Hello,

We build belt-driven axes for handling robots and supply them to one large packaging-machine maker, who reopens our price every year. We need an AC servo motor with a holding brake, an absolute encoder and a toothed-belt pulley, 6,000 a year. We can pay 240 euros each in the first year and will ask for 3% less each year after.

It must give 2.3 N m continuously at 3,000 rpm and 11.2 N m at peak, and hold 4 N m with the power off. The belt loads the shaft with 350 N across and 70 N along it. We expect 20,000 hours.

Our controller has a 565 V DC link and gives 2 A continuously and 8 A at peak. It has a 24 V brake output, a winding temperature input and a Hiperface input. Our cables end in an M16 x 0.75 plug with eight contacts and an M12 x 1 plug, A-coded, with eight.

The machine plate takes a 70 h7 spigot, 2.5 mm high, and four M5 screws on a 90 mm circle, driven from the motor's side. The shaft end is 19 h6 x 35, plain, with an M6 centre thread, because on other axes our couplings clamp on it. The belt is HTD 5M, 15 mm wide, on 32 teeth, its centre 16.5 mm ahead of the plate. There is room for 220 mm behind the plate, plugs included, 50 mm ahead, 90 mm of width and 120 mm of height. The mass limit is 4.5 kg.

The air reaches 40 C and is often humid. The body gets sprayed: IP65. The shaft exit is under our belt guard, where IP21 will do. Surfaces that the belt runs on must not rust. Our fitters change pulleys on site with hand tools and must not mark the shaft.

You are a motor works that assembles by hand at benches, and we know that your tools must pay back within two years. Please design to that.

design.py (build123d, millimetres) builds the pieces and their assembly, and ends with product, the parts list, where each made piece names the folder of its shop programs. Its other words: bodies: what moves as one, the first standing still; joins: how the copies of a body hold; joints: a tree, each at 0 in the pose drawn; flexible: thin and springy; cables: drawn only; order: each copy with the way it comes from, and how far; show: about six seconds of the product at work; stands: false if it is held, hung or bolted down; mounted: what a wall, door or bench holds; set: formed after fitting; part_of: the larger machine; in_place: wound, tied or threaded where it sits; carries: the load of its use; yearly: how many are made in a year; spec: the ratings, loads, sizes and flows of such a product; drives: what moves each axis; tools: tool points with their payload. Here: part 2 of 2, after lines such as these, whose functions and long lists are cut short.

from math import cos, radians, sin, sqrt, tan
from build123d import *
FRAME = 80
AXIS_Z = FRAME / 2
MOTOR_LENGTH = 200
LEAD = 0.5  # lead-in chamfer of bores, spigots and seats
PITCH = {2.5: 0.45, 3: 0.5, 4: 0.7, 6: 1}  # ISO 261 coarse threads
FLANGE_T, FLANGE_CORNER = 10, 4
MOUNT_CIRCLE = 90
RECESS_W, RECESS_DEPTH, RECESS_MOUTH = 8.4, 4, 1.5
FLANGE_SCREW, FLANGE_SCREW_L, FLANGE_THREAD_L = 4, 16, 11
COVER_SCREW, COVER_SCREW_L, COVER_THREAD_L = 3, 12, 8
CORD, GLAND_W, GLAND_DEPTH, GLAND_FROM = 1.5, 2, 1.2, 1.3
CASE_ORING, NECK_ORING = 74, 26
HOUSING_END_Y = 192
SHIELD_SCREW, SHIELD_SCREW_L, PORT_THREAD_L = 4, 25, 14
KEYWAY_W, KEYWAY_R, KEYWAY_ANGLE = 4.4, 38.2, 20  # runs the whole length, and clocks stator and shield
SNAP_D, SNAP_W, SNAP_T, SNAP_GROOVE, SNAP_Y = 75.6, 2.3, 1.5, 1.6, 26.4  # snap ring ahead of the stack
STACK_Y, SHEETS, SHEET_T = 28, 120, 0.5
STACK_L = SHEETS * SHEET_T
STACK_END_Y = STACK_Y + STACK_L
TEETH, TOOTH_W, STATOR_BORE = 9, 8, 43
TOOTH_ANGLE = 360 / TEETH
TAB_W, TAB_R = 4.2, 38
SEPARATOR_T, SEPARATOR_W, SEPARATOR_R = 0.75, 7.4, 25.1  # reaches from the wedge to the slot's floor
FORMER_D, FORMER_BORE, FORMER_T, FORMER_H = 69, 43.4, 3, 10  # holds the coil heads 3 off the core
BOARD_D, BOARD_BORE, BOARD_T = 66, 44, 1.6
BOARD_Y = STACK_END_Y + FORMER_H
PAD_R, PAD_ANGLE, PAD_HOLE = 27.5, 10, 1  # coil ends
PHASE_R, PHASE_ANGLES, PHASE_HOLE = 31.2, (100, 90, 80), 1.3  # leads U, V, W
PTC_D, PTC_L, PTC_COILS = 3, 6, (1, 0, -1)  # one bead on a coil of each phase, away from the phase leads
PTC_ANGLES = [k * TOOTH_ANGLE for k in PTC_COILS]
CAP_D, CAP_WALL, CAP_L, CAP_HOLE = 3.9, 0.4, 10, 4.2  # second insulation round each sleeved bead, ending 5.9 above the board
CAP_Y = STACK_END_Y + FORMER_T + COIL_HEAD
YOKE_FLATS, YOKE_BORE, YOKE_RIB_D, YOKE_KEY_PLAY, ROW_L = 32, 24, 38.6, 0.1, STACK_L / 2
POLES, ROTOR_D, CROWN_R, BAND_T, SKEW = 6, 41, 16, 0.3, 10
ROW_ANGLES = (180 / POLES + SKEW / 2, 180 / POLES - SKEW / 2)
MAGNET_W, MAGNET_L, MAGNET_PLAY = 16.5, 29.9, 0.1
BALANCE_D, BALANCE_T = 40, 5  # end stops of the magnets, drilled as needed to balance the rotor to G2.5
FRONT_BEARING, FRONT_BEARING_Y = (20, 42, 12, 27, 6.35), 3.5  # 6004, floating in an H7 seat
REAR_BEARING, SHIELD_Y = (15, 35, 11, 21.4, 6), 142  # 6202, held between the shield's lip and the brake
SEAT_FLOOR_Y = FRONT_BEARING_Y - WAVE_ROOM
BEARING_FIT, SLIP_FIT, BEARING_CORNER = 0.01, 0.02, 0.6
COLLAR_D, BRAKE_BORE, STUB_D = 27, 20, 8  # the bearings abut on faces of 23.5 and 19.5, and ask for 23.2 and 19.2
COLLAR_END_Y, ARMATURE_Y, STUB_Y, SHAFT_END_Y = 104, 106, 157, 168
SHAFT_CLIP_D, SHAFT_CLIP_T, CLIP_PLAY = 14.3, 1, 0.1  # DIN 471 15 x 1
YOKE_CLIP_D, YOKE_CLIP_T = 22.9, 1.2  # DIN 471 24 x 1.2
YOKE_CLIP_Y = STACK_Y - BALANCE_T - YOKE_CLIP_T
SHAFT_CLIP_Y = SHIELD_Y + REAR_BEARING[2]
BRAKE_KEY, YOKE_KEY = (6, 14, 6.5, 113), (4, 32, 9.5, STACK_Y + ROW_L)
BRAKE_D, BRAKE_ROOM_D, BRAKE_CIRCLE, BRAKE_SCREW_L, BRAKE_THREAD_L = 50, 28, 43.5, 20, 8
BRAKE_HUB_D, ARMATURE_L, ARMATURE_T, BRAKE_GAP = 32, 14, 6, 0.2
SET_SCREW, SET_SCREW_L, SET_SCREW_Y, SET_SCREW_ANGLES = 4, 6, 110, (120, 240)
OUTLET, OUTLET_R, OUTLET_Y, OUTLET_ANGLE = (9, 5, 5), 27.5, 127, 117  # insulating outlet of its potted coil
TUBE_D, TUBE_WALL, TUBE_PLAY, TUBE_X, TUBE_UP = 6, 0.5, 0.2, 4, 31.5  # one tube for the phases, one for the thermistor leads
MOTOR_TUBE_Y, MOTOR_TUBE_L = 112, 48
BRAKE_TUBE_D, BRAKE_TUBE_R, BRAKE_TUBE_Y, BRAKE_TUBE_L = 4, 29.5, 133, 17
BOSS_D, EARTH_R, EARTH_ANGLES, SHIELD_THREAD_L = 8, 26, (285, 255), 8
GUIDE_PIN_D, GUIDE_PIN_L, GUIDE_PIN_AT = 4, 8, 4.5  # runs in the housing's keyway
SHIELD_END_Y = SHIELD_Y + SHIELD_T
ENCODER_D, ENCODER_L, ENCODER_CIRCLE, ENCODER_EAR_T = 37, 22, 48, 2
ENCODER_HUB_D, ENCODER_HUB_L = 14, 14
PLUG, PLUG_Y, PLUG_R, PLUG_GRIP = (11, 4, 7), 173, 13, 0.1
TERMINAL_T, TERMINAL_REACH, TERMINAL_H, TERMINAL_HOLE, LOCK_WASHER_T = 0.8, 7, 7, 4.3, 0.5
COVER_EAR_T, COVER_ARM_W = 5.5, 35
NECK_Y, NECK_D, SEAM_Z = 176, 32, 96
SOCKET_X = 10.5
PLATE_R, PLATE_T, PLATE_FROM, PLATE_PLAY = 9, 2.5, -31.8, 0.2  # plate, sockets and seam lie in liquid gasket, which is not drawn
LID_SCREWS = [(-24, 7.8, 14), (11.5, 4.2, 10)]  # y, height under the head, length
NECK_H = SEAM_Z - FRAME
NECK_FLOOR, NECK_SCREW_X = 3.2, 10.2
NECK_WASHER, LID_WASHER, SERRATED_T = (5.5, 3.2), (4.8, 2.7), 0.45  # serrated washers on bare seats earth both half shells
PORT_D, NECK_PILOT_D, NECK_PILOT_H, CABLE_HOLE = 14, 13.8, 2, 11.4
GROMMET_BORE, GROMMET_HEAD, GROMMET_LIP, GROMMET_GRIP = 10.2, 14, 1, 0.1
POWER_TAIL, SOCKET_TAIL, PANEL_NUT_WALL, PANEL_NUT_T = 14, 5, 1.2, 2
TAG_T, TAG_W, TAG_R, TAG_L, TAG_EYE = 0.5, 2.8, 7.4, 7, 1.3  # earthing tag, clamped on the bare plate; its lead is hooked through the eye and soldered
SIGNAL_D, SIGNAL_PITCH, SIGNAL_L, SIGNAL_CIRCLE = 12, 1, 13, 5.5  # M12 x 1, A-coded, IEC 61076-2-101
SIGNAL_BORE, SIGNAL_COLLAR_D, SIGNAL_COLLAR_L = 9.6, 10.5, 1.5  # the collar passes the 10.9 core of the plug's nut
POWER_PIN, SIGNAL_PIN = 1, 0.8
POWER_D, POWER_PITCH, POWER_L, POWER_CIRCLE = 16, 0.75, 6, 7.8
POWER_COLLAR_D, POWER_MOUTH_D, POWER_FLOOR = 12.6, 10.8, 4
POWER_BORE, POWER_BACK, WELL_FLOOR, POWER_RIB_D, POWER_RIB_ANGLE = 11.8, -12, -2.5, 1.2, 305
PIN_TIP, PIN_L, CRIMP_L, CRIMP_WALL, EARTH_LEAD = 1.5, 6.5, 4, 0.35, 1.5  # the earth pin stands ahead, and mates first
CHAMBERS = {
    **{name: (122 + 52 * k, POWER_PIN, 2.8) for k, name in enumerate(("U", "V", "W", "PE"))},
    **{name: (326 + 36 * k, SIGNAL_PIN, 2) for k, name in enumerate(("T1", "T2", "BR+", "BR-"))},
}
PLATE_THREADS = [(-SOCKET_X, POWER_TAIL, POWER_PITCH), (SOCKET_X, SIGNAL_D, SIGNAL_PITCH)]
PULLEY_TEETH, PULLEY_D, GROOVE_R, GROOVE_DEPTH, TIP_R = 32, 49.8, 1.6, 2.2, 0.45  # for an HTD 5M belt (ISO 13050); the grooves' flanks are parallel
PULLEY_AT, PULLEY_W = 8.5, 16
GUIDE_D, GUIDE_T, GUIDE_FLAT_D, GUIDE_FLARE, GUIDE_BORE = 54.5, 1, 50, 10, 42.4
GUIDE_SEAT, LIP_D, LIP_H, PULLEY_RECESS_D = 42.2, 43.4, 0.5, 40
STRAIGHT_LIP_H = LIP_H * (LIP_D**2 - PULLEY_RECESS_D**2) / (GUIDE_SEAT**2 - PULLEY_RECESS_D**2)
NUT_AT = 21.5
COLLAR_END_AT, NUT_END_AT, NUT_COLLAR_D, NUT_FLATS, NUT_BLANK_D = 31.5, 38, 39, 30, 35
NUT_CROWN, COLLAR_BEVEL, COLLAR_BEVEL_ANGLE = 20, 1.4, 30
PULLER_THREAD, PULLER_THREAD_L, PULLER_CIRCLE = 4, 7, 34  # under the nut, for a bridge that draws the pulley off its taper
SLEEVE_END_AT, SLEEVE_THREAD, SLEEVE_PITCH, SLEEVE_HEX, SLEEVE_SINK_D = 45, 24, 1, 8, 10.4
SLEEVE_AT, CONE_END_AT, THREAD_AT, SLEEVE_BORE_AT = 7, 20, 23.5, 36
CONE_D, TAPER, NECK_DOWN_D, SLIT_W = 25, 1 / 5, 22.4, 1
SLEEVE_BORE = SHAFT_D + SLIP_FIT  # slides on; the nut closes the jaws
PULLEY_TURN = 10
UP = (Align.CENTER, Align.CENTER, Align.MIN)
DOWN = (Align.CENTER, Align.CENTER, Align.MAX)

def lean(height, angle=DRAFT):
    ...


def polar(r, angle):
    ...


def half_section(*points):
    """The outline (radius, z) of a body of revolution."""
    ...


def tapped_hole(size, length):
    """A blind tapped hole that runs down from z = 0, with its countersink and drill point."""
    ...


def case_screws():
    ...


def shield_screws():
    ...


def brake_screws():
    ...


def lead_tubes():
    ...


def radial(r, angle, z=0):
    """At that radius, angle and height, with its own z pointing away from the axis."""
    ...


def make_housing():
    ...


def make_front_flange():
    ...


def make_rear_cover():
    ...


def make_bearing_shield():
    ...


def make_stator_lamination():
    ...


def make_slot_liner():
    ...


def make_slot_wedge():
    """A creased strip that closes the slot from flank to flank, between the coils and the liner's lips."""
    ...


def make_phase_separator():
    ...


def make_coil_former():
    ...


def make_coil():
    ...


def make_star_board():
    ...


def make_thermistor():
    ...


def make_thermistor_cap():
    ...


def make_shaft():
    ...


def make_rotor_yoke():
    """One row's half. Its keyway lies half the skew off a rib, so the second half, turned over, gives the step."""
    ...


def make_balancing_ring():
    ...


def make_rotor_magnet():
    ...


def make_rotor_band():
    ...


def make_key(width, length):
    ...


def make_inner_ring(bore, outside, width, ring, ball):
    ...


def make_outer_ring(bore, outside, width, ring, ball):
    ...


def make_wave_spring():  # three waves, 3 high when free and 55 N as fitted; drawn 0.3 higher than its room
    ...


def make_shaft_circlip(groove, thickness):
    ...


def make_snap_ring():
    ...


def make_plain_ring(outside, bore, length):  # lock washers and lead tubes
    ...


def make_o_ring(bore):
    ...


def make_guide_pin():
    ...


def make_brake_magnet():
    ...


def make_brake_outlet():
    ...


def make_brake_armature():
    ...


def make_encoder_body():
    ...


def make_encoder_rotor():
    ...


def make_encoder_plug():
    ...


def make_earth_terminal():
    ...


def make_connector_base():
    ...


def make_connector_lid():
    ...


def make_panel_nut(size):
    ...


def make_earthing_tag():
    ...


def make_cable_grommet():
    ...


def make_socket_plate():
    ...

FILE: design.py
SIGNAL_PINS = [(0, 0), *[polar(SIGNAL_CIRCLE / 2, 135 + 45 * k) for k in range(7)]]


def contact_seat(name):
    """Where the shoulder of that contact stops in the power insert."""
    return Vector(*polar(POWER_CIRCLE / 2, CHAMBERS[name][0]), PIN_TIP - PIN_L + (EARTH_LEAD if name == "PE" else 0))


def make_power_socket():
    r, tail, bore, collar, end = POWER_D / 2, POWER_TAIL / 2, POWER_BORE / 2, POWER_COLLAR_D / 2, POWER_L - LEAD
    with BuildPart() as socket:
        revolve(half_section((bore, -SOCKET_TAIL), (tail, -SOCKET_TAIL), (tail, 0), (r, 0), (r, end - LEAD), (r - LEAD, end), (collar, end), (collar, 1), (bore, 1)), Axis.Z)
    return socket.part


def make_power_insert():
    r, bore, mouth = POWER_COLLAR_D / 2, POWER_BORE / 2, POWER_MOUTH_D / 2
    with BuildPart() as insert:
        revolve(half_section((0, POWER_BACK), (bore, POWER_BACK), (bore, 1), (r, 1), (r, POWER_L), (mouth, POWER_L), (mouth, POWER_FLOOR), (0, POWER_FLOOR)), Axis.Z)
        with BuildSketch(Plane.XY.offset(POWER_FLOOR)) as keys:
            RegularPolygon(2.8, 3, rotation=10)
            fillet(keys.vertices(), 0.6)
            with Locations(polar(mouth, POWER_RIB_ANGLE)):
                Circle(POWER_RIB_D / 2)
        extrude(amount=POWER_L - POWER_FLOOR)
        for name, (_, pin, well) in CHAMBERS.items():
            x, y, shoulder = contact_seat(name)
            with Locations((x, y, WELL_FLOOR)):
                Hole(pin / 2)
                Cylinder(well / 2, POWER_FLOOR - WELL_FLOOR, align=UP, mode=Mode.SUBTRACT)
            with Locations((x, y, shoulder)):
                Cylinder(pin / 2 + CRIMP_WALL, shoulder - POWER_BACK, align=DOWN, mode=Mode.SUBTRACT)
    return insert.part


def make_crimp_contact(d):
    with BuildPart() as contact:
        Cylinder(d / 2, PIN_L, align=UP)
        fillet(contact.edges().sort_by(Axis.Z)[-1], 0.3)
        Cylinder(d / 2 + CRIMP_WALL, CRIMP_L, align=DOWN)
    return contact.part


def make_signal_socket():
    r, bore, end = SIGNAL_D / 2, SIGNAL_BORE / 2, SIGNAL_L - SIGNAL_COLLAR_L
    with BuildPart() as socket:
        revolve(half_section((bore, -SOCKET_TAIL), (r, -SOCKET_TAIL), (r, 0), (r + 1, 0), (r + 1, 1), (r, 2), (r, end - 0.6), (r - 0.6, end), (bore, end)), Axis.Z)
    return socket.part


def make_signal_insert():
    r, bore, collar = SIGNAL_COLLAR_D / 2, SIGNAL_BORE / 2, SIGNAL_L - SIGNAL_COLLAR_L
    with BuildPart() as insert:
        revolve(half_section((0, -SOCKET_TAIL), (bore, -SOCKET_TAIL), (bore, collar), (r, collar), (r, SIGNAL_L - 0.3), (r - 0.3, SIGNAL_L), (bore - 0.6, SIGNAL_L), (bore - 0.6, 5), (0, 5)), Axis.Z)
        with Locations((0, bore - 0.6)):
            Cylinder(LEAD, SIGNAL_L - 1, align=UP)  # A-coding key
        with Locations(*SIGNAL_PINS):
            Hole(SIGNAL_PIN / 2)
    return insert.part


def make_contact(d, length):
    with BuildPart() as contact:
        with Locations((0, 0, -SOCKET_TAIL - 1)):
            Cylinder(d / 2, SOCKET_TAIL + length, align=UP)
        fillet(contact.edges().sort_by(Axis.Z)[-1], 0.3)
    return contact.part


# ---------------------------------------------------------------- pulley set


def cone_r(at):
    """Radius of the 1:5 clamping taper."""
    return (CONE_D + (NUT_AT - at) * TAPER) / 2


def toothed_outline():
    with BuildSketch() as wheel:
        Circle(PULLEY_D / 2)
        with PolarLocations(PULLEY_D / 2 - GROOVE_DEPTH + 2 * GROOVE_R, PULLEY_TEETH):
            SlotCenterToCenter(2 * GROOVE_R, 2 * GROOVE_R, mode=Mode.SUBTRACT)
        fillet(wheel.vertices().filter_by(lambda v: Vector(v).length > PULLEY_D / 2 - 0.01), TIP_R)
    return wheel.sketch


def make_pulley(rolled=True):
    """Its two lips stand straight until they are rolled over the flanges."""
    seat, recess = GUIDE_SEAT / 2, PULLEY_RECESS_D / 2
    lip_r, lip_h = (LIP_D / 2, LIP_H) if rolled else (seat, STRAIGHT_LIP_H)
    floor = NUT_AT - PULLEY_AT
    with BuildPart() as pulley:
        extrude(toothed_outline(), PULLEY_W)
        with Locations(Rot(180, 0, 0), Pos(0, 0, PULLEY_W)):
            Cylinder(seat, GUIDE_T, align=UP)
            with Locations((0, 0, GUIDE_T)):
                Cylinder(lip_r, lip_h, align=UP)
        revolve(half_section((0, -PULLEY_W), (recess, -PULLEY_W), (recess, 0), (cone_r(PULLEY_AT), 0), (cone_r(NUT_AT), floor), (recess, floor), (recess, 2 * PULLEY_W), (0, 2 * PULLEY_W)), Axis.Z, mode=Mode.SUBTRACT)
        thread = tapped_hole(PULLER_THREAD, PULLER_THREAD_L)
        with Locations((-PULLER_CIRCLE / 2, 0, floor), (PULLER_CIRCLE / 2, 0, floor)):
            add(thread, mode=Mode.SUBTRACT)
    return pulley.part


def make_pulley_flange():
    bore, flat, rim = GUIDE_BORE / 2, GUIDE_FLAT_D / 2, GUIDE_D / 2
    flare = lean(rim - flat, GUIDE_FLARE)
    with BuildPart() as flange:
        revolve(half_section((bore, 0), (flat, 0), (rim, flare), (rim, flare + GUIDE_T), (flat, GUIDE_T), (bore, GUIDE_T)), Axis.Z)
    return flange.part


def make_clamping_sleeve():
    """Built with its z counted from the mounting face, like the taper."""
    bore, thread, neck = SLEEVE_BORE / 2, SLEEVE_THREAD / 2, NECK_DOWN_D / 2
    sink = (SLEEVE_SINK_D - SLEEVE_HEX) / 2
    with BuildPart() as sleeve:
        revolve(half_section(
            (bore, SLEEVE_AT + LEAD), (bore + LEAD, SLEEVE_AT), (cone_r(SLEEVE_AT), SLEEVE_AT), (cone_r(CONE_END_AT), CONE_END_AT), (neck, CONE_END_AT),
            (neck, THREAD_AT), (thread, THREAD_AT), (thread, SLEEVE_END_AT - 0.7), (thread - 0.7, SLEEVE_END_AT),
            (SLEEVE_SINK_D / 2, SLEEVE_END_AT), (SLEEVE_HEX / 2, SLEEVE_END_AT - sink), (SLEEVE_HEX / 2, SLEEVE_BORE_AT), (bore, SLEEVE_BORE_AT)), Axis.Z)
        with BuildSketch(Plane.XY.offset(SLEEVE_BORE_AT)):
            RegularPolygon(SLEEVE_HEX / 2 + SLIP_FIT, 6, major_radius=False)
        extrude(amount=SLEEVE_END_AT - SLEEVE_BORE_AT, mode=Mode.SUBTRACT)
        with PolarLocations(0, 2, 0, 180):
            Box(NUT_COLLAR_D, SLIT_W, THREAD_AT - LEAD, align=UP, mode=Mode.SUBTRACT)
    return sleeve.part


def nut_crown():
    """The turned outline of the nut, from its top face down to the collar's rim."""
    collar, length = COLLAR_END_AT - NUT_AT, NUT_END_AT - NUT_AT
    r, blank, top = NUT_COLLAR_D / 2, NUT_BLANK_D / 2, NUT_FLATS / 2 - 0.3
    return [(top, length), (blank, length - lean(blank - top, NUT_CROWN)), (blank, collar), (r - COLLAR_BEVEL, collar), (r, collar - lean(COLLAR_BEVEL, COLLAR_BEVEL_ANGLE))]


def make_clamping_nut():
    collar, length = COLLAR_END_AT - NUT_AT, NUT_END_AT - NUT_AT
    r, bore = NUT_COLLAR_D / 2, SLEEVE_THREAD / 2
    with BuildPart() as nut:
        revolve(half_section((bore, 0.3), (bore + 0.3, 0), (r - LEAD, 0), (r, LEAD), *nut_crown()[::-1], (bore + 0.3, length), (bore, length - 0.3)), Axis.Z)
        with BuildSketch(Plane.XY.offset(collar)):
            Circle(r)
            RegularPolygon(NUT_FLATS / 2, 6, major_radius=False, mode=Mode.SUBTRACT)
        extrude(amount=length - collar, mode=Mode.SUBTRACT)
    return nut.part


# ---------------------------------------------------------------- screws

CAP_HEADS = {2.5: (4.5, 2), 3: (5.5, 2.5), 4: (7, 3)}  # ISO 4762: head and key
TORX_HEADS = {3: (5.5, 2.4, 2.8), 4: (7, 3.1, 3.95)}  # ISO 14580: head, its height, and the star of T10 or T20


def make_cap_screw(size, length):
    head, key = CAP_HEADS[size]
    with BuildPart() as screw:
        Cylinder(head / 2, size, align=UP)
        Cylinder(size / 2, length, align=DOWN)
        ends = screw.edges().filter_by(GeomType.CIRCLE).sort_by(Axis.Z)
        chamfer([ends[0], ends[-1]], size / 10)
        with BuildSketch(Plane.XY.offset(size)):
            RegularPolygon(key / 2, 6, major_radius=False)
        extrude(amount=-0.55 * size, mode=Mode.SUBTRACT)
    return screw.part


def make_set_screw(size, length):  # ISO 4026
    with BuildPart() as screw:
        Cylinder(size / 2, length, align=DOWN)
        chamfer(screw.edges().sort_by(Axis.Z)[0], 0.75)
        with BuildSketch():
            RegularPolygon(size / 4, 6, major_radius=False)
        extrude(amount=-0.6 * size, mode=Mode.SUBTRACT)
    return screw.part


def make_torx_screw(size, length):
    head, height, drive = TORX_HEADS[size]
    with BuildPart() as screw:
        Cylinder(head / 2, height, align=UP)
        fillet(screw.edges().sort_by(Axis.Z)[-1], head / 8)
        Cylinder(size / 2, length, align=DOWN)
        chamfer(screw.edges().sort_by(Axis.Z)[0], size / 10)
        with BuildSketch(Plane.XY.offset(height)) as star:
            Circle(drive / 2)
            with PolarLocations(0.55 * drive, 6):
                Circle(0.19 * drive, mode=Mode.SUBTRACT)
            fillet(star.vertices(), drive / 20)
        extrude(amount=-height / 2, mode=Mode.SUBTRACT)
    return screw.part


# ---------------------------------------------------------------- assembly


def rearward(y):
    """On the shaft's axis at station y, with z toward the encoder and y up."""
    return Location(Plane((0, y, AXIS_Z), x_dir=(-1, 0, 0), z_dir=(0, 1, 0)))


def forward(y, x=0, z=AXIS_Z):
    """At station y, with z toward the pulley and y up."""
    return Location(Plane((x, y, z), x_dir=(1, 0, 0), z_dir=(0, -1, 0)))


def on_nose(at):
    return forward(-at) * Rot(0, 0, PULLEY_TURN)


FLIP = Rot(180, 0, 0)
PLATE_Y = NECK_Y + PLATE_FROM
ROWS = [(STACK_Y + k * ROW_L + (ROW_L - MAGNET_L) / 2, angle) for k, angle in enumerate(ROW_ANGLES)]
EARTH_POINTS = [rearward(SHIELD_END_Y) * Location(polar(EARTH_R, angle), turn) for angle, turn in zip(EARTH_ANGLES, (0, 180))]

if __name__ == "__main__":
    lamination, liner, former, coil = make_stator_lamination(), make_slot_liner(), make_coil_former(), make_coil()
    magnet, guide, m3_screw = make_rotor_magnet(), make_pulley_flange(), make_cap_screw(3, 8)
    flange_screw, cover_screw = make_torx_screw(FLANGE_SCREW, FLANGE_SCREW_L), make_torx_screw(COVER_SCREW, COVER_SCREW_L)
    power_pin, auxiliary_pin, signal_pin = make_crimp_contact(POWER_PIN), make_crimp_contact(SIGNAL_PIN), make_contact(SIGNAL_PIN, SIGNAL_L - 1)
    separator, wedge, thermistor, cap = make_phase_separator(), make_slot_wedge(), make_thermistor(), make_thermistor_cap()
    yoke, band, balancing_ring, case_seal = make_rotor_yoke(), make_rotor_band(), make_balancing_ring(), make_o_ring(CASE_ORING)
    shield_screw, brake_screw, earth_screw = make_cap_screw(SHIELD_SCREW, SHIELD_SCREW_L), make_cap_screw(3, BRAKE_SCREW_L), make_cap_screw(4, 8)
    set_screw, terminal, lead_tube = make_set_screw(SET_SCREW, SET_SCREW_L), make_earth_terminal(), make_plain_ring(TUBE_D, TUBE_D - 2 * TUBE_WALL, MOTOR_TUBE_L)
    earth_washer, neck_washer, lid_washer = make_plain_ring(BOSS_D, TERMINAL_HOLE, LOCK_WASHER_T), make_plain_ring(*NECK_WASHER, SERRATED_T), make_plain_ring(*LID_WASHER, SERRATED_T)
    seam = Pos(0, NECK_Y, SEAM_Z)
    power, signal = forward(PLATE_Y, -SOCKET_X, SEAM_Z), forward(PLATE_Y, SOCKET_X, SEAM_Z)
    assembly = Compound(children=[
        rearward(FLANGE_T) * make_housing(),  # Housing-1
        rearward(0) * make_front_flange(),  # Front flange-1
        rearward(SHIELD_Y) * make_bearing_shield(),  # Bearing shield-1
        rearward(HOUSING_END_Y) * make_rear_cover(),  # Rear cover-1
        *[rearward(RECESS_DEPTH) * at * FLIP * flange_screw for at in case_screws()],  # Flange screw
        *[rearward(HOUSING_END_Y + COVER_EAR_T) * at * cover_screw for at in case_screws()],  # Cover screw
        rearward(FLANGE_T + GLAND_FROM + GLAND_W / 2) * case_seal,  # Case O-ring-1
        rearward(HOUSING_END_Y - GLAND_FROM - GLAND_W / 2) * case_seal,  # Case O-ring-2
        *[rearward(SHIELD_END_Y) * at * shield_screw for at in shield_screws()],  # Shield screw
        rearward(SHIELD_Y) * radial(TAB_R - GUIDE_PIN_L, KEYWAY_ANGLE, GUIDE_PIN_AT) * make_guide_pin(),  # Shield guide pin-1
        *[rearward(STACK_Y + k * SHEET_T) * lamination for k in range(SHEETS)],  # Stator lamination
        rearward(SNAP_Y) * make_snap_ring(),  # Stator snap ring-1
        *[rearward(STACK_Y - FORMER_T) * at * liner for at in PolarLocations(0, TEETH)],  # Slot liner
        rearward(STACK_Y) * FLIP * former,  # Coil former-1
        rearward(STACK_END_Y) * former,  # Coil former-2
        *[rearward(STACK_Y + STACK_L / 2) * at * coil for at in PolarLocations(0, TEETH)],  # Stator coil
        *[rearward(STACK_Y - FORMER_T) * at * wedge for at in PolarLocations(0, TEETH)],  # Slot wedge
        *[rearward(STACK_Y + STACK_L / 2) * at * separator for at in PolarLocations(SEPARATOR_R, TEETH, TOOTH_ANGLE / 2)],  # Phase separator
        rearward(BOARD_Y) * make_star_board(),  # Star board-1
        *[rearward(CAP_Y) * Pos(*polar(PAD_R, a)) * cap for a in PTC_ANGLES],  # Thermistor cap
        *[rearward(CAP_Y + CAP_WALL) * Pos(*polar(PAD_R, a)) * thermistor for a in PTC_ANGLES],  # Thermistor
        rearward(0) * make_shaft(),  # Shaft-1
        rearward(YOKE_KEY[3]) * Pos(YOKE_KEY[2], 0) * make_key(*YOKE_KEY[:2]),  # Yoke key-1
        rearward(STACK_Y) * yoke,  # Rotor yoke-1
        rearward(STACK_END_Y) * FLIP * yoke,  # Rotor yoke-2
        *[rearward(y) * balancing_ring for y in (STACK_Y - BALANCE_T, STACK_END_Y)],  # Balancing ring
        rearward(YOKE_CLIP_Y) * make_shaft_circlip(YOKE_CLIP_D, YOKE_CLIP_T),  # Yoke circlip-1
        *[rearward(y) * at * magnet for y, angle in ROWS for at in PolarLocations(0, POLES // 2, angle)],  # North magnet
        *[rearward(y) * at * magnet for y, angle in ROWS for at in PolarLocations(0, POLES // 2, angle + 360 / POLES)],  # South magnet
        *[rearward(y) * Rot(0, 0, angle) * band for y, angle in ROWS],  # Rotor band
        rearward(FRONT_BEARING_Y) * make_inner_ring(*FRONT_BEARING),  # Front bearing inner ring-1
        rearward(FRONT_BEARING_Y) * make_outer_ring(*FRONT_BEARING),  # Front bearing outer ring-1
        rearward(SEAT_FLOOR_Y) * make_wave_spring(),  # Wave spring-1
        rearward(SHIELD_Y) * make_inner_ring(*REAR_BEARING),  # Rear bearing inner ring-1
        rearward(SHIELD_Y) * make_outer_ring(*REAR_BEARING),  # Rear bearing outer ring-1
        rearward(SHAFT_CLIP_Y) * make_shaft_circlip(SHAFT_CLIP_D, SHAFT_CLIP_T),  # Shaft circlip-1
        rearward(BRAKE_KEY[3]) * Pos(BRAKE_KEY[2], 0) * make_key(*BRAKE_KEY[:2]),  # Brake key-1
        rearward(ARMATURE_Y) * make_brake_armature(),  # Brake armature-1
        *[rearward(SET_SCREW_Y) * radial((BRAKE_BORE - SLIP_FIT) / 2 + SET_SCREW_L, a) * set_screw for a in SET_SCREW_ANGLES],  # Brake set screw
        rearward(SHIELD_Y) * make_brake_magnet(),  # Brake magnet-1
        rearward(OUTLET_Y) * Rot(0, 0, OUTLET_ANGLE) * Pos(OUTLET_R, 0) * make_brake_outlet(),  # Brake lead outlet-1
        *[rearward(SHIELD_END_Y) * at * brake_screw for at in brake_screws()],  # Brake screw
        *[rearward(MOTOR_TUBE_Y) * at * lead_tube for at in lead_tubes()],  # Long lead tube
        rearward(BRAKE_TUBE_Y) * Pos(*polar(BRAKE_TUBE_R, OUTLET_ANGLE)) * make_plain_ring(BRAKE_TUBE_D, BRAKE_TUBE_D - 2 * TUBE_WALL, BRAKE_TUBE_L),  # Short lead tube-1
        rearward(SHIELD_END_Y) * make_encoder_body(),  # Encoder body-1
        rearward(STUB_Y) * make_encoder_rotor(),  # Encoder rotor-1
        *[rearward(SHIELD_END_Y + ENCODER_EAR_T) * at * m3_screw for at in PolarLocations(ENCODER_CIRCLE / 2, 2)],  # Encoder screw
        rearward(STUB_Y + ENCODER_HUB_L) * make_cap_screw(4, 10),  # Encoder hub screw-1
        Pos(0, PLUG_Y, AXIS_Z + PLUG_R) * make_encoder_plug(),  # Encoder plug-1
        *[at * terminal for at in EARTH_POINTS],  # Earth terminal
        *[at * Pos(0, 0, TERMINAL_T) * earth_washer for at in EARTH_POINTS],  # Earth lock washer
        *[at * Pos(0, 0, TERMINAL_T + LOCK_WASHER_T) * earth_screw for at in EARTH_POINTS],  # Earth screw
        Pos(0, NECK_Y, FRAME + GLAND_DEPTH / 2) * make_o_ring(NECK_ORING),  # Neck O-ring-1
        seam * make_connector_base(),  # Connector base-1
        seam * Pos(0, 0, NECK_FLOOR - NECK_H) * make_cable_grommet(),  # Cable grommet-1
        *[seam * Pos(x, 0, NECK_FLOOR - NECK_H) * neck_washer for x in (-NECK_SCREW_X, NECK_SCREW_X)],  # Neck lock washer
        *[seam * Pos(x, 0, NECK_FLOOR - NECK_H + SERRATED_T) * m3_screw for x in (-NECK_SCREW_X, NECK_SCREW_X)],  # Neck screw
        forward(PLATE_Y, 0, SEAM_Z) * make_socket_plate(),  # Socket plate-1
        power * make_power_socket(),  # Power socket-1
        power * make_power_insert(),  # Power socket insert-1
        *[power * Pos(contact_seat(name)) * power_pin for name in ("U", "V", "W", "PE")],  # Power contact
        *[power * Pos(contact_seat(name)) * auxiliary_pin for name in ("T1", "T2", "BR+", "BR-")],  # Auxiliary contact
        signal * make_signal_socket(),  # Signal socket-1
        signal * make_signal_insert(),  # Signal socket insert-1
        *[signal * Pos(*at) * signal_pin for at in SIGNAL_PINS],  # Signal contact
        power * Pos(0, 0, -PLATE_T) * make_panel_nut(POWER_TAIL),  # Power socket lock nut-1
        signal * Pos(0, 0, -PLATE_T) * make_earthing_tag(),  # Earthing tag-1
        signal * Pos(0, 0, -PLATE_T - TAG_T) * make_panel_nut(SIGNAL_D),  # Socket lock nut-1
        seam * make_connector_lid(),  # Connector lid-1
        *[seam * Pos(0, y, head - SERRATED_T) * lid_washer for y, head, _ in LID_SCREWS],  # Lid lock washer
        seam * Pos(0, *LID_SCREWS[0][:2]) * make_cap_screw(2.5, LID_SCREWS[0][2]),  # Front lid screw-1
        seam * Pos(0, *LID_SCREWS[1][:2]) * make_cap_screw(2.5, LID_SCREWS[1][2]),  # Rear lid screw-1
        on_nose(0) * make_clamping_sleeve(),  # Clamping sleeve-1
        on_nose(PULLEY_AT) * make_pulley(),  # Pulley-1
        on_nose(PULLEY_AT) * FLIP * guide,  # Pulley flange-1
        on_nose(PULLEY_AT + PULLEY_W) * guide,  # Pulley flange-2
        on_nose(NUT_AT) * make_clamping_nut(),  # Clamping nut-1
    ])


def copies(name, count):
    return [f"{name}-{k}" for k in range(1, count + 1)]


def put(names, way, travel):
    return {"put": [names] if isinstance(names, str) else names, "from": way, "travel": travel}


def thread(male, d, pitch, start, end, at=Pos()):
    return {"male": male, "d": d, "pitch": pitch, "from": list((at * Pos(0, 0, start)).position), "to": list((at * Pos(0, 0, end)).position)}


def in_motor(r, angle, y):
    """A point by its radius and angle on the rearward-facing pieces."""
    x, z = polar(r, angle)
    return [-x, y, AXIS_Z + z]


FRONT, BACK, TOP = [0, -1, 0], [0, 1, 0], [0, 0, 1]
CONTACT_END_Y = PLATE_Y + SOCKET_TAIL + 1


def outward(angle):
    """The direction away from the axis at that angle on the rearward-facing pieces."""
    x, z = polar(1, angle)
    return [-x, 0, z]


def cable(d, colour, way):
    return {"d": d, "finish": f"{colour} plastic", "through": [["stator", *point] for point in way]}


def up_neck(x, y):
    return [([x, NECK_Y + y, z], TOP) for z in (FRAME - NECK_PILOT_H, FRAME + NECK_FLOOR + GROMMET_LIP)]


def lead(d, colour, way, port, contact):
    """A lead that follows its way, rises through the neck at port (x, y) and ends in a chamber of the power socket."""
    x, z, shoulder = contact_seat(contact)
    chamber = [([x - SOCKET_X, PLATE_Y - depth, SEAM_Z + z], FRONT) for depth in (POWER_BACK, shoulder - CRIMP_L)]
    return cable(d, colour, way + up_neck(*port) + chamber)


def in_tube(x, aside):
    """Through the long lead tube at x, aside (x, z) from its middle."""
    return [([x + aside[0], y, AXIS_Z + TUBE_UP + aside[1]], BACK) for y in (MOTOR_TUBE_Y, MOTOR_TUBE_Y + MOTOR_TUBE_L)]


def phase_way(k, aside):
    return [(in_motor(PHASE_R, PHASE_ANGLES[k], BOARD_Y + BOARD_T), BACK), *in_tube(TUBE_X, aside)]


def in_cap(k, side, way):
    """Out of (BACK) or into (FRONT) the cap of a thermistor, on one side of its middle."""
    points = [(in_motor(PAD_R, PTC_ANGLES[k] + 1.3 * side, y), way) for y in (CAP_Y + CAP_WALL + PTC_L, CAP_Y + CAP_L)]
    return points if way == BACK else points[::-1]


def over_board(r, angle, height=4):
    return [(in_motor(r, angle, CAP_Y + CAP_L + height), outward(angle + 90))]


def ptc_link(k):
    return cable(1, "white", in_cap(k + 1, 1, BACK) + over_board(PAD_R, PTC_ANGLES[k] - TOOTH_ANGLE / 2) + in_cap(k, -1, FRONT))


def brake_way(side):
    return [(in_motor(BRAKE_TUBE_R, OUTLET_ANGLE + 1.3 * side, y), BACK) for y in (OUTLET_Y + OUTLET[2] / 2, SHIELD_END_Y + 2)]


def earth_way(k, side):
    """From an earth terminal, round one side of the encoder."""
    start = list((EARTH_POINTS[k] * Pos(TERMINAL_REACH, 0, TERMINAL_H)).position)
    return [(start, BACK), *[(in_motor(EARTH_R, 270 + side * a, NECK_Y + 2), outward(270 + side * (a + 90))) for a in (70, 110, 150)]]


PTC_WAYS = [in_cap(0, 1, BACK) + over_board(PAD_R + 1, 62, 3.5) + in_tube(-TUBE_X, (0, -0.8)),
            in_cap(2, -1, BACK) + over_board(PHASE_R, -25) + over_board(PHASE_R, 20) + over_board(PHASE_R + 1, 68, 2) + in_tube(-TUBE_X, (0, 0.8))]
TAG_WAY = [([SOCKET_X + TAG_R, PLATE_Y + PLATE_T + TAG_L, SEAM_Z], FRONT)]

PAINT = "#c8c6c8 paint"
BEARING_6004 = "deep-groove ball bearing 6004-2Z C3, polyurea grease for 150 C"
BEARING_6202 = "deep-groove ball bearing 6202-2Z C3, polyurea grease for 150 C"
BRAKE = "permanent-magnet holding brake size 05, face-mounted, bore 20, 4.5 N m, 24 V 12 W"
ENCODER = "absolute single-turn encoder, Hiperface, 37 mm, 7 to 12 V"
POWER_SOCKET = "M16 panel socket, 3 + PE + 4 poles in single chambers, 630 V 8 A"
SIGNAL_SOCKET = "M12 panel socket, 8 poles, A-coded, 30 V 2 A"
LAMINATIONS, LINERS, COILS, SEPARATORS = copies("Stator lamination", SHEETS), copies("Slot liner", TEETH), copies("Stator coil", TEETH), copies("Phase separator", TEETH)
MAGNETS = [pole for pair in zip(copies("North magnet", POLES), copies("South magnet", POLES)) for pole in pair]
WEDGES, THERMISTORS, CAPS, TUBES = copies("Slot wedge", TEETH), copies("Thermistor", 3), copies("Thermistor cap", 3), copies("Long lead tube", 2)
YOKES, RINGS, BANDS = copies("Rotor yoke", 2), copies("Balancing ring", 2), copies("Rotor band", 2)
BELT_LINE = [0, -PULLEY_AT - PULLEY_W / 2, AXIS_Z]

product = {
    "name": "AC servo motor, size 80, with brake, encoder and belt pulley",
    "yearly": 6000,
    "pieces": {
        "Housing": {"folder": "housing", "material": "aluminium 6063-T6", "finish": PAINT},
        "Front flange": {"folder": "front_flange", "material": "aluminium A380", "finish": "aluminium"},
        "Bearing shield": {"folder": "bearing_shield", "material": "aluminium A380", "finish": "aluminium"},
        "Rear cover": {"folder": "rear_cover", "material": "aluminium A380", "finish": PAINT},
        "Stator lamination": {"folder": "stator_lamination", "material": "electrical steel M400-50A", "finish": "steel"},  # EN 10106, each sheet with an insulating coat
        "Coil former": {"folder": "coil_former", "material": "PPS-GF40", "finish": "black plastic"},
        "Star board": {"folder": "star_board", "material": "FR4", "finish": "green plastic"},  # high-Tg laminate, Tg 170
        "Shaft": {"folder": "shaft", "material": "steel C45", "finish": "steel"},
        "Rotor yoke": {"folder": "rotor_yoke", "material": "sintered steel", "finish": "steel"},
        "Balancing ring": {"folder": "balancing_ring", "material": "brass C360", "finish": "brass"},
        "Connector base": {"folder": "connector_base", "material": "zinc", "finish": PAINT},
        "Connector lid": {"folder": "connector_lid", "material": "zinc", "finish": PAINT},
        "Socket plate": {"folder": "socket_plate", "material": "aluminium 5052-H32", "finish": "aluminium", "threads": [thread(False, size, pitch, 0, -PLATE_T, Pos(x, 0)) for x, size, pitch in PLATE_THREADS]},
        "Pulley": {"folder": "pulley", "material": "sintered stainless steel", "finish": "stainless steel", "set": True},  # grade 316L, which is ductile enough for the rolled lips
        "Pulley flange": {"folder": "pulley_flange", "material": "stainless steel 304", "finish": "stainless steel"},
        "Clamping sleeve": {"folder": "clamping_sleeve", "material": "stainless steel 303", "finish": "stainless steel", "threads": [thread(True, SLEEVE_THREAD, SLEEVE_PITCH, SLEEVE_END_AT, THREAD_AT)]},
        "Clamping nut": {"folder": "clamping_nut", "material": "stainless steel 303", "finish": "stainless steel", "threads": [thread(False, SLEEVE_THREAD, SLEEVE_PITCH, 0, NUT_END_AT - NUT_AT)]},
        "Slot liner": {"bought": "aramid slot insulation paper 0.25", "material": "card", "finish": "#efe6cf plastic", "grams": 0.6},
        "Slot wedge": {"bought": "creased aramid slot closure strip 0.3", "material": "card", "finish": "#efe6cf plastic", "grams": 0.2},
        "Phase separator": {"bought": "aramid insulation strip 0.75", "material": "card", "finish": "#efe6cf plastic", "grams": 0.4},
        "Long lead tube": {"bought": "glass-epoxy insulating tube 6 x 5 x 48", "material": "FR4", "finish": "#c9b77a plastic", "grams": 0.8},
        "Short lead tube": {"bought": "glass-epoxy insulating tube 4 x 3 x 17", "material": "FR4", "finish": "#c9b77a plastic", "grams": 0.2},
        "Stator coil": {"bought": "enamelled copper winding wire 0.425, grade 2, class H, 120 turns", "material": "copper", "finish": "copper", "grams": 25},
        "Thermistor": {"bought": "PTC thermistor 140 C, DIN 44081, in shrink sleeve for 2.5 kV", "finish": "blue plastic", "grams": 0.3},
        "Thermistor cap": {"bought": "closed-end aramid and polyimide insulating cap 3.1 x 10, class H, 4 kV", "material": "card", "finish": "#efe6cf plastic", "grams": 0.1},
        "North magnet": {"bought": "NdFeB loaf magnet N38SH 29.9 x 16.5 x 4.5, crown R16, north outward", "finish": "nickel", "grams": 14},
        "South magnet": {"bought": "NdFeB loaf magnet N38SH 29.9 x 16.5 x 4.5, crown R16, south outward", "finish": "nickel", "grams": 14},
        "Rotor band": {"bought": "glass-fibre banding tape with epoxy resin", "finish": "#c9b77a plastic", "grams": 2.2},
        "Front bearing inner ring": {"bought": BEARING_6004, "material": "bearing steel 100Cr6", "finish": "steel", "grams": 21},
        "Front bearing outer ring": {"bought": BEARING_6004, "material": "bearing steel 100Cr6", "finish": "steel", "grams": 48},
        "Rear bearing inner ring": {"bought": BEARING_6202, "material": "bearing steel 100Cr6", "finish": "steel", "grams": 13},
        "Rear bearing outer ring": {"bought": BEARING_6202, "material": "bearing steel 100Cr6", "finish": "steel", "grams": 32},

        "Wave spring": {"bought": "bearing preload wave washer 41 x 34 x 0.4, free height 3", "material": "spring steel", "finish": "blackened steel", "grams": 1.3, "flexible": True},
        "Shaft circlip": {"bought": "circlip DIN 471 15 x 1", "material": "spring steel", "finish": "blackened steel", "grams": 0.7, "flexible": True},
        "Yoke circlip": {"bought": "circlip DIN 471 24 x 1.2", "material": "spring steel", "finish": "blackened steel", "grams": 1.8, "flexible": True},
        "Stator snap ring": {"bought": "retaining clip, snap ring for a 74 bore, 1.5 thick", "material": "spring steel", "finish": "blackened steel", "grams": 6, "flexible": True},
        "Earth lock washer": {"bought": "serrated lock washer DIN 6798 A 4.3", "material": "spring steel", "finish": "zinc steel", "grams": 0.14},
        "Neck lock washer": {"bought": "serrated safety washer 3.2 x 5.5 x 0.45", "material": "spring steel", "finish": "zinc steel", "grams": 0.05},
        "Lid lock washer": {"bought": "serrated safety washer 2.7 x 4.8 x 0.45", "material": "spring steel", "finish": "zinc steel", "grams": 0.04},
        "Case O-ring": {"bought": f"ORING {CASE_ORING}x{CORD}"},  # FKM
        "Neck O-ring": {"bought": f"ORING {NECK_ORING}x{CORD}"},  # FKM
        "Socket lock nut": {"bought": "slotted round panel nut M12 x 1", "material": "brass C360", "finish": "nickel", "grams": 0.9, "threads": [thread(False, SIGNAL_D, SIGNAL_PITCH, 0, -PANEL_NUT_T)]},
        "Power socket lock nut": {"bought": "slotted round panel nut M14 x 0.75", "material": "brass C360", "finish": "nickel", "grams": 1, "threads": [thread(False, POWER_TAIL, POWER_PITCH, 0, -PANEL_NUT_T)]},
        "Earthing tag": {"bought": "earthing ring terminal M12 with angled solder lug", "material": "brass C260", "finish": "tin", "grams": 0.4},
        "Brake key": {"bought": "parallel key DIN 6885 A 6 x 6 x 14", "material": "steel C45", "finish": "steel", "grams": 3.6},
        "Yoke key": {"bought": "parallel key DIN 6885 A 4 x 4 x 32", "material": "steel C45", "finish": "steel", "grams": 3.9},
        "Brake magnet": {"bought": BRAKE, "finish": "zinc steel", "grams": 230, "threads": [thread(False, 3, PITCH[3], 0, -BRAKE_THREAD_L, at) for at in brake_screws()]},
        "Brake lead outlet": {"bought": BRAKE, "material": "PA6", "finish": "black plastic", "grams": 0.2},
        "Brake armature": {"bought": BRAKE, "finish": "blackened steel", "grams": 110,
                           "threads": [thread(False, SET_SCREW, PITCH[SET_SCREW], BRAKE_HUB_D / 2, BRAKE_BORE / 2, radial(0, a, SET_SCREW_Y - ARMATURE_Y)) for a in SET_SCREW_ANGLES]},
        "Encoder body": {"bought": ENCODER, "finish": "black plastic", "grams": 35},
        "Encoder rotor": {"bought": ENCODER, "finish": "steel", "grams": 12},
        "Encoder plug": {"bought": "keyed crimp plug, 8 poles, pitch 1.25", "finish": "white plastic", "grams": 0.5},
        "Cable grommet": {"bought": "push-in cable grommet, bore 10", "material": "silicone", "finish": "black rubber", "grams": 0.3},
        "Earth terminal": {"bought": "crimp ring terminal M4, angled", "material": "copper", "finish": "tin", "grams": 1},
        "Power socket": {"bought": POWER_SOCKET, "finish": "nickel", "grams": 5, "threads": [thread(True, POWER_TAIL, POWER_PITCH, 0, -SOCKET_TAIL), thread(True, POWER_D, POWER_PITCH, POWER_L - LEAD, 0)]},
        "Power socket insert": {"bought": POWER_SOCKET, "finish": "#f0c596 plastic", "grams": 1},
        "Power contact": {"bought": "crimp pin contact 1.0, gold-plated, 8 A", "material": "brass C360", "finish": "gold", "grams": 0.07},
        "Auxiliary contact": {"bought": "crimp pin contact 0.8, gold-plated, 5 A", "material": "brass C360", "finish": "gold", "grams": 0.07},
        "Signal socket": {"bought": SIGNAL_SOCKET, "finish": "nickel", "grams": 6, "threads": [thread(True, SIGNAL_D, SIGNAL_PITCH, 0, -SOCKET_TAIL), thread(True, SIGNAL_D, SIGNAL_PITCH, SIGNAL_L - SIGNAL_COLLAR_L, 2)]},
        "Signal socket insert": {"bought": SIGNAL_SOCKET, "finish": "black plastic", "grams": 1},
        "Signal contact": {"bought": "crimp pin contact 0.8, gold-plated, 2 A", "material": "brass C360", "finish": "gold", "grams": 0.07},
        # Screws and nuts that have no serrated washer go in with medium thread locker, which is not drawn
        "Cover screw": {"bought": "Torx cheese head screw ISO 14580 M3 x 12, 8.8", "material": "bolt steel 23MnB4", "finish": "zinc steel", "grams": 1, "threads": [thread(True, COVER_SCREW, PITCH[COVER_SCREW], 0, -COVER_SCREW_L)]},
        "Flange screw": {"bought": "Torx cheese head screw ISO 14580 M4 x 16, 8.8", "material": "bolt steel 23MnB4", "finish": "zinc steel", "grams": 2.3, "threads": [thread(True, FLANGE_SCREW, PITCH[FLANGE_SCREW], 0, -FLANGE_SCREW_L)]},
        "Shield screw": {"bought": f"ISO4762 M{SHIELD_SCREW}x{SHIELD_SCREW_L}"},
        "Shield guide pin": {"bought": f"ISO2338 {GUIDE_PIN_D}x{GUIDE_PIN_L}"},
        "Brake screw": {"bought": f"ISO4762 M3x{BRAKE_SCREW_L}"},
        "Brake set screw": {"bought": f"ISO4026 M{SET_SCREW}x{SET_SCREW_L}"},
        "Encoder screw": {"bought": "ISO4762 M3x8"},
        "Neck screw": {"bought": "ISO4762 M3x8"},
        "Encoder hub screw": {"bought": "ISO4762 M4x10"},
        "Earth screw": {"bought": "ISO4762 M4x8"},
        "Front lid screw": {"bought": f"ISO4762 M2.5x{LID_SCREWS[0][2]}", "finish": "zinc steel"},
        "Rear lid screw": {"bought": f"ISO4762 M2.5x{LID_SCREWS[1][2]}", "finish": "zinc steel"},
    },
    "bodies": {
        "stator": ["Housing-1"],
        "rotor": ["Shaft-1", "Yoke key-1", *YOKES, *RINGS, "Yoke circlip-1", *MAGNETS, *BANDS, "Front bearing inner ring-1", "Rear bearing inner ring-1", "Shaft circlip-1", "Brake key-1", "Brake armature-1",
                  *copies("Brake set screw", 2), "Encoder rotor-1", "Encoder hub screw-1", "Clamping sleeve-1", "Pulley-1", *copies("Pulley flange", 2), "Clamping nut-1"],
    },
    "joins": [
        *[[a, b, "glue"] for a, b in zip(LAMINATIONS[1:], LAMINATIONS)],  # dots of adhesive on the insulating coat
        *[[sheet, "Housing-1", "press"] for sheet in LAMINATIONS],  # the housing is shrunk on at 150 C
        *[[sheet, "Housing-1", "glue"] for sheet in (LAMINATIONS[0], LAMINATIONS[-1])],
        *[[paper, winding, "glue"] for paper, winding in zip(LINERS + WEDGES + SEPARATORS, 3 * COILS)],  # the stator is soaked in resin under vacuum, which also holds formers, thermistors and their laced leads
        ["Coil former-1", LAMINATIONS[0], "glue"],
        ["Coil former-2", LAMINATIONS[-1], "glue"],
        *[[winding, "Coil former-2", "glue"] for winding in COILS],
        *[[winding, "Star board-1", "solder"] for winding in COILS],
        *[[cover, COILS[k], "glue"] for cover, k in zip(CAPS, PTC_COILS)],
        *[[bead, cover, "glue"] for bead, cover in zip(THERMISTORS, CAPS)],
        ["Shield guide pin-1", "Bearing shield-1", "press"],  # m6 in a reamed hole
        *[[tube, "Housing-1", "glue"] for tube in TUBES],
        ["Short lead tube-1", "Bearing shield-1", "glue"],
        *[[hub, "Shaft-1", "glue"] for hub in YOKES + RINGS],  # retaining compound takes up the play; key, collar and circlip carry the load
        *[[pole, YOKES[k // POLES], "glue"] for k, pole in enumerate(MAGNETS)],
        *[[BANDS[k // POLES], pole, "glue"] for k, pole in enumerate(MAGNETS)],
        ["Front bearing inner ring-1", "Shaft-1", "press"],
        ["Rear bearing inner ring-1", "Shaft-1", "press"],
        ["Brake lead outlet-1", "Brake magnet-1", "glue"],  # potted with the coil
        ["Cable grommet-1", "Connector base-1", "press"],
        ["Encoder plug-1", "Encoder body-1", "press"],  # a friction latch, pulled by hand with the rear cover off
        ["Power socket insert-1", "Power socket-1", "press"],
        ["Signal socket insert-1", "Signal socket-1", "press"],
        *[[pin, "Power socket insert-1", "press"] for pin in copies("Power contact", 4) + copies("Auxiliary contact", 4)],  # held by barbs, and drawn with an extractor
        *[[pin, "Signal socket insert-1", "press"] for pin in copies("Signal contact", 8)],
        *[["Pulley-1", flange, "stake"] for flange in copies("Pulley flange", 2)],  # rolled lips
        # A collet. Thread, collar and cone get MoS2 paste; shaft end and sleeve bore are degreased. 35 N m on the nut then draws
        # the slit taper in with 9.5 kN, and the pulley holds 40 N m against 11.2 at peak; the jaws are drawn open
        ["Clamping sleeve-1", "Shaft-1", "clamp"],
    ],
    "joints": [{"name": "shaft", "type": "hinge", "on": "stator", "moves": "rotor", "at": [0, FRONT_BEARING_Y + FRONT_BEARING[2] / 2, AXIS_Z], "axis": FRONT}],
    "drives": [{"joint": "shaft", "by": ["Stator coil-1", "North magnet-1"], "rated": 2.3, "peak": 11.2, "speed": 18000, "brake": True}],
    "tools": [{"on": "Pulley-1", "at": BELT_LINE, "payload_kg": 35}],
    # Supplies, all from the servo controller in its cabinet, which holds the fuses and current limit, and whose stop circuit cuts the phases and lets the brake close:
    #   earth     M16 socket, leading pin, one lead of 0.75 mm2, ring terminal on the bearing shield, which is screwed to the bare housing
    #   bonding   second ring terminal on the shield, one lead of 0.75 mm2, tag on the socket plate, both socket shells and the cables' screens
    #   brake     brake output 24 V 0.5 A: M16 socket, two leads of 0.34 mm2, brake magnet
    #   PTC       temperature input, under 2.5 V: M16 socket, two double-insulated leads of 0.14 mm2 in a tube of their own, three beads in series;
    #             the controller's I2t limit covers the seconds for which they lag at peak current
    #   encoder   7 to 12 V 50 mA, sine, cosine and RS-485: M12 socket, eight-core cable, encoder plug
    "cables": [
        lead(1.6, "black", phase_way(0, (0.85, -1.4)), (-1.6, 2.4), "U"),
        lead(1.6, "brown", phase_way(1, (0, 0)), (-1.1, -0.3), "V"),
        lead(1.6, "grey", phase_way(2, (-0.85, -1.4)), (-3.8, 1.8), "W"),
        lead(1.6, "#9acd32", earth_way(0, 1), (-3.8, -1.6), "PE"),
        cable(1.6, "#9acd32", earth_way(1, -1) + up_neck(4.2, -0.4) + TAG_WAY),
        lead(1.2, "red", brake_way(1), (3.6, -2.6), "BR+"),
        lead(1.2, "blue", brake_way(-1), (0.7, -2.7), "BR-"),
        lead(1, "white", PTC_WAYS[0], (-1.9, -1.9), "T1"),
        lead(1, "white", PTC_WAYS[1], (2.1, -3.8), "T2"),
        ptc_link(0),
        ptc_link(1),
        cable(3, "green", [([0, PLUG_Y, AXIS_Z + PLUG_R + PLUG[2]], TOP), *up_neck(1.6, 3.1), *[([SOCKET_X, CONTACT_END_Y + y, SEAM_Z], FRONT) for y in (6, 0)]]),
    ],
    "order": [
        {"put": ["Housing-1"]},
        {"group": "wound stator", "steps": [
            {"put": LAMINATIONS[:1]},
            *[put(sheet, BACK, 5) for sheet in LAMINATIONS[1:]],
            put(LINERS, BACK, 70),
            put("Coil former-1", FRONT, 10),
            put("Coil former-2", BACK, 10),
            {"put": COILS, "in_place": "wound"},
            put(WEDGES, BACK, 80),
            put(SEPARATORS, BACK, 80),
            put("Star board-1", BACK, 10),
            put(CAPS, BACK, 10),
            put(THERMISTORS, BACK, 15)]},
        put("@wound stator", FRONT, 100),
        put("Stator snap ring-1", FRONT, 25),
        put(TUBES, BACK, 85),  # slid over the leads, which hang out of the empty housing and are then laid out through its port
        {"group": "flange", "steps": [{"put": ["Front flange-1"]}, put("Case O-ring-1", BACK, 10), put("Wave spring-1", BACK, 20)]},
        put("@flange", FRONT, 20),
        put(copies("Flange screw", 4), FRONT, 25),
        {"group": "rotor set", "steps": [
            {"put": ["Shaft-1"]},
            put("Balancing ring-2", FRONT, 130),
            put(["Yoke key-1", "Brake key-1"], outward(0), 20),
            put("Rotor yoke-2", FRONT, 130),
            put("Rotor yoke-1", FRONT, 100),
            put("Balancing ring-1", FRONT, 70),
            put("Yoke circlip-1", FRONT, 65),
            *[put(pole, outward(ROW_ANGLES[k // POLES] + 360 * k / POLES), 20) for k, pole in enumerate(MAGNETS)],
            *[{"put": [tape], "in_place": "wound"} for tape in BANDS],  # then cured and balanced
            put(["Front bearing inner ring-1", "Front bearing outer ring-1"], FRONT, 55),
            put(["Brake armature-1", "Brake magnet-1", "Brake lead outlet-1"], BACK, 70),
            put(["Rear bearing inner ring-1", "Rear bearing outer ring-1"], BACK, 30),
            put("Shaft circlip-1", BACK, 20),
            {"group": "shield", "steps": [{"put": ["Bearing shield-1"]}, put("Shield guide pin-1", outward(KEYWAY_ANGLE), 10), put("Short lead tube-1", BACK, 25)]},
            put("@shield", BACK, 40),
            put(copies("Brake screw", 4), BACK, 30),
            *[put(screw, outward(a), 15) for screw, a in zip(copies("Brake set screw", 2), SET_SCREW_ANGLES)]]},  # the brake's gap lies open, and is set now
        # The rotor goes in between centres, on a rod that passes through the flange into its M6 thread. The front bearing runs ahead
        # through the stator, 0.2 a side larger than the bands, and keeps them off the teeth until it enters its seat
        put("@rotor set", BACK, 235),
        put(copies("Shield screw", 4), BACK, 65),
        put(copies("Earth terminal", 2), BACK, 45),
        put(copies("Earth lock washer", 2), BACK, 45),
        put(copies("Earth screw", 2), BACK, 50),
        put(["Encoder body-1", "Encoder rotor-1"], BACK, 45),
        put([*copies("Encoder screw", 2), "Encoder hub screw-1"], BACK, 50),
        {"put": ["Encoder plug-1"], "path": [[0, 0, 8], [0, 30, 0]]},
        {"group": "neck", "steps": [{"put": ["Connector base-1"]}, put("Neck O-ring-1", [0, 0, -1], 10)]},
        put("@neck", TOP, 10),
        put(copies("Neck lock washer", 2), TOP, 25),
        put(copies("Neck screw", 2), TOP, 25),
        put("Cable grommet-1", TOP, 20),
        {"group": "sockets", "steps": [
            {"put": ["Socket plate-1"]},
            put(["Power socket-1", "Power socket insert-1"], FRONT, 10),
            put(["Signal socket-1", "Signal socket insert-1"], FRONT, 10),
            put("Earthing tag-1", BACK, 10),
            put(["Power socket lock nut-1", "Socket lock nut-1"], BACK, 15),
            put(copies("Power contact", 4) + copies("Auxiliary contact", 4), BACK, 20),
            put(copies("Signal contact", 8), BACK, 20)]},
        put("@sockets", TOP, 15),
        put("Connector lid-1", TOP, 15),
        put(copies("Lid lock washer", 2), TOP, 10),
        put(["Front lid screw-1", "Rear lid screw-1"], TOP, 20),
        {"group": "cover", "steps": [{"put": ["Rear cover-1"]}, put("Case O-ring-2", FRONT, 10)]},
        put("@cover", BACK, 15),
        put(copies("Cover screw", 4), BACK, 25),
        put("Clamping sleeve-1", FRONT, 35),
        {"group": "pulley", "steps": [{"put": ["Pulley-1"]}, put("Pulley flange-1", BACK, 10), put("Pulley flange-2", FRONT, 10)]},
        put("@pulley", FRONT, 45),
        put("Clamping nut-1", FRONT, 30),
    ],
    "show": [
        {"move": {"shaft": 90}, "seconds": 0.7},
        {"move": {"shaft": 180}, "seconds": 0.7},
        {"move": {"shaft": 270}, "seconds": 0.7},
        {"move": {"shaft": 720}, "seconds": 2, "steady": True},
        {"move": {"shaft": 0}, "seconds": 2},
    ],
    "carries": [{"on": ["Pulley-1"], "newtons": 350}],
    "stands": False,
    "mounted": ["Front flange-1"],
    "part_of": "belt-driven axis of a handling robot",
    "spec": {
        "size": [FRAME, MOTOR_LENGTH + SLEEVE_END_AT, 107],
        "grams": 4000,  # an estimate: 3.7 kg for the motor with brake, 0.3 kg for the pulley set
        "volts": 400,  # three phases from an inverter, not the mains
        "watts": 720,  # at the shaft; about 100 W more leave as heat through housing and flange
        "ip": 21,  # at the shaft, which has no seal
        "mates": [["Front flange-1", f"PCD {MOUNT_CIRCLE}"], ["Power socket-1", f"M{POWER_D}x{POWER_PITCH}"], ["Signal socket-1", f"M{SIGNAL_D}x{SIGNAL_PITCH}"]],
        "loads": [{"on": "Pulley-1", "newtons": 350, "way": [0, 0, -1], "at": BELT_LINE}, {"on": "Pulley-1", "newtons": 70, "way": BACK, "at": BELT_LINE}, {"joint": "shaft", "newton_metres": 11.2}],
    },
}
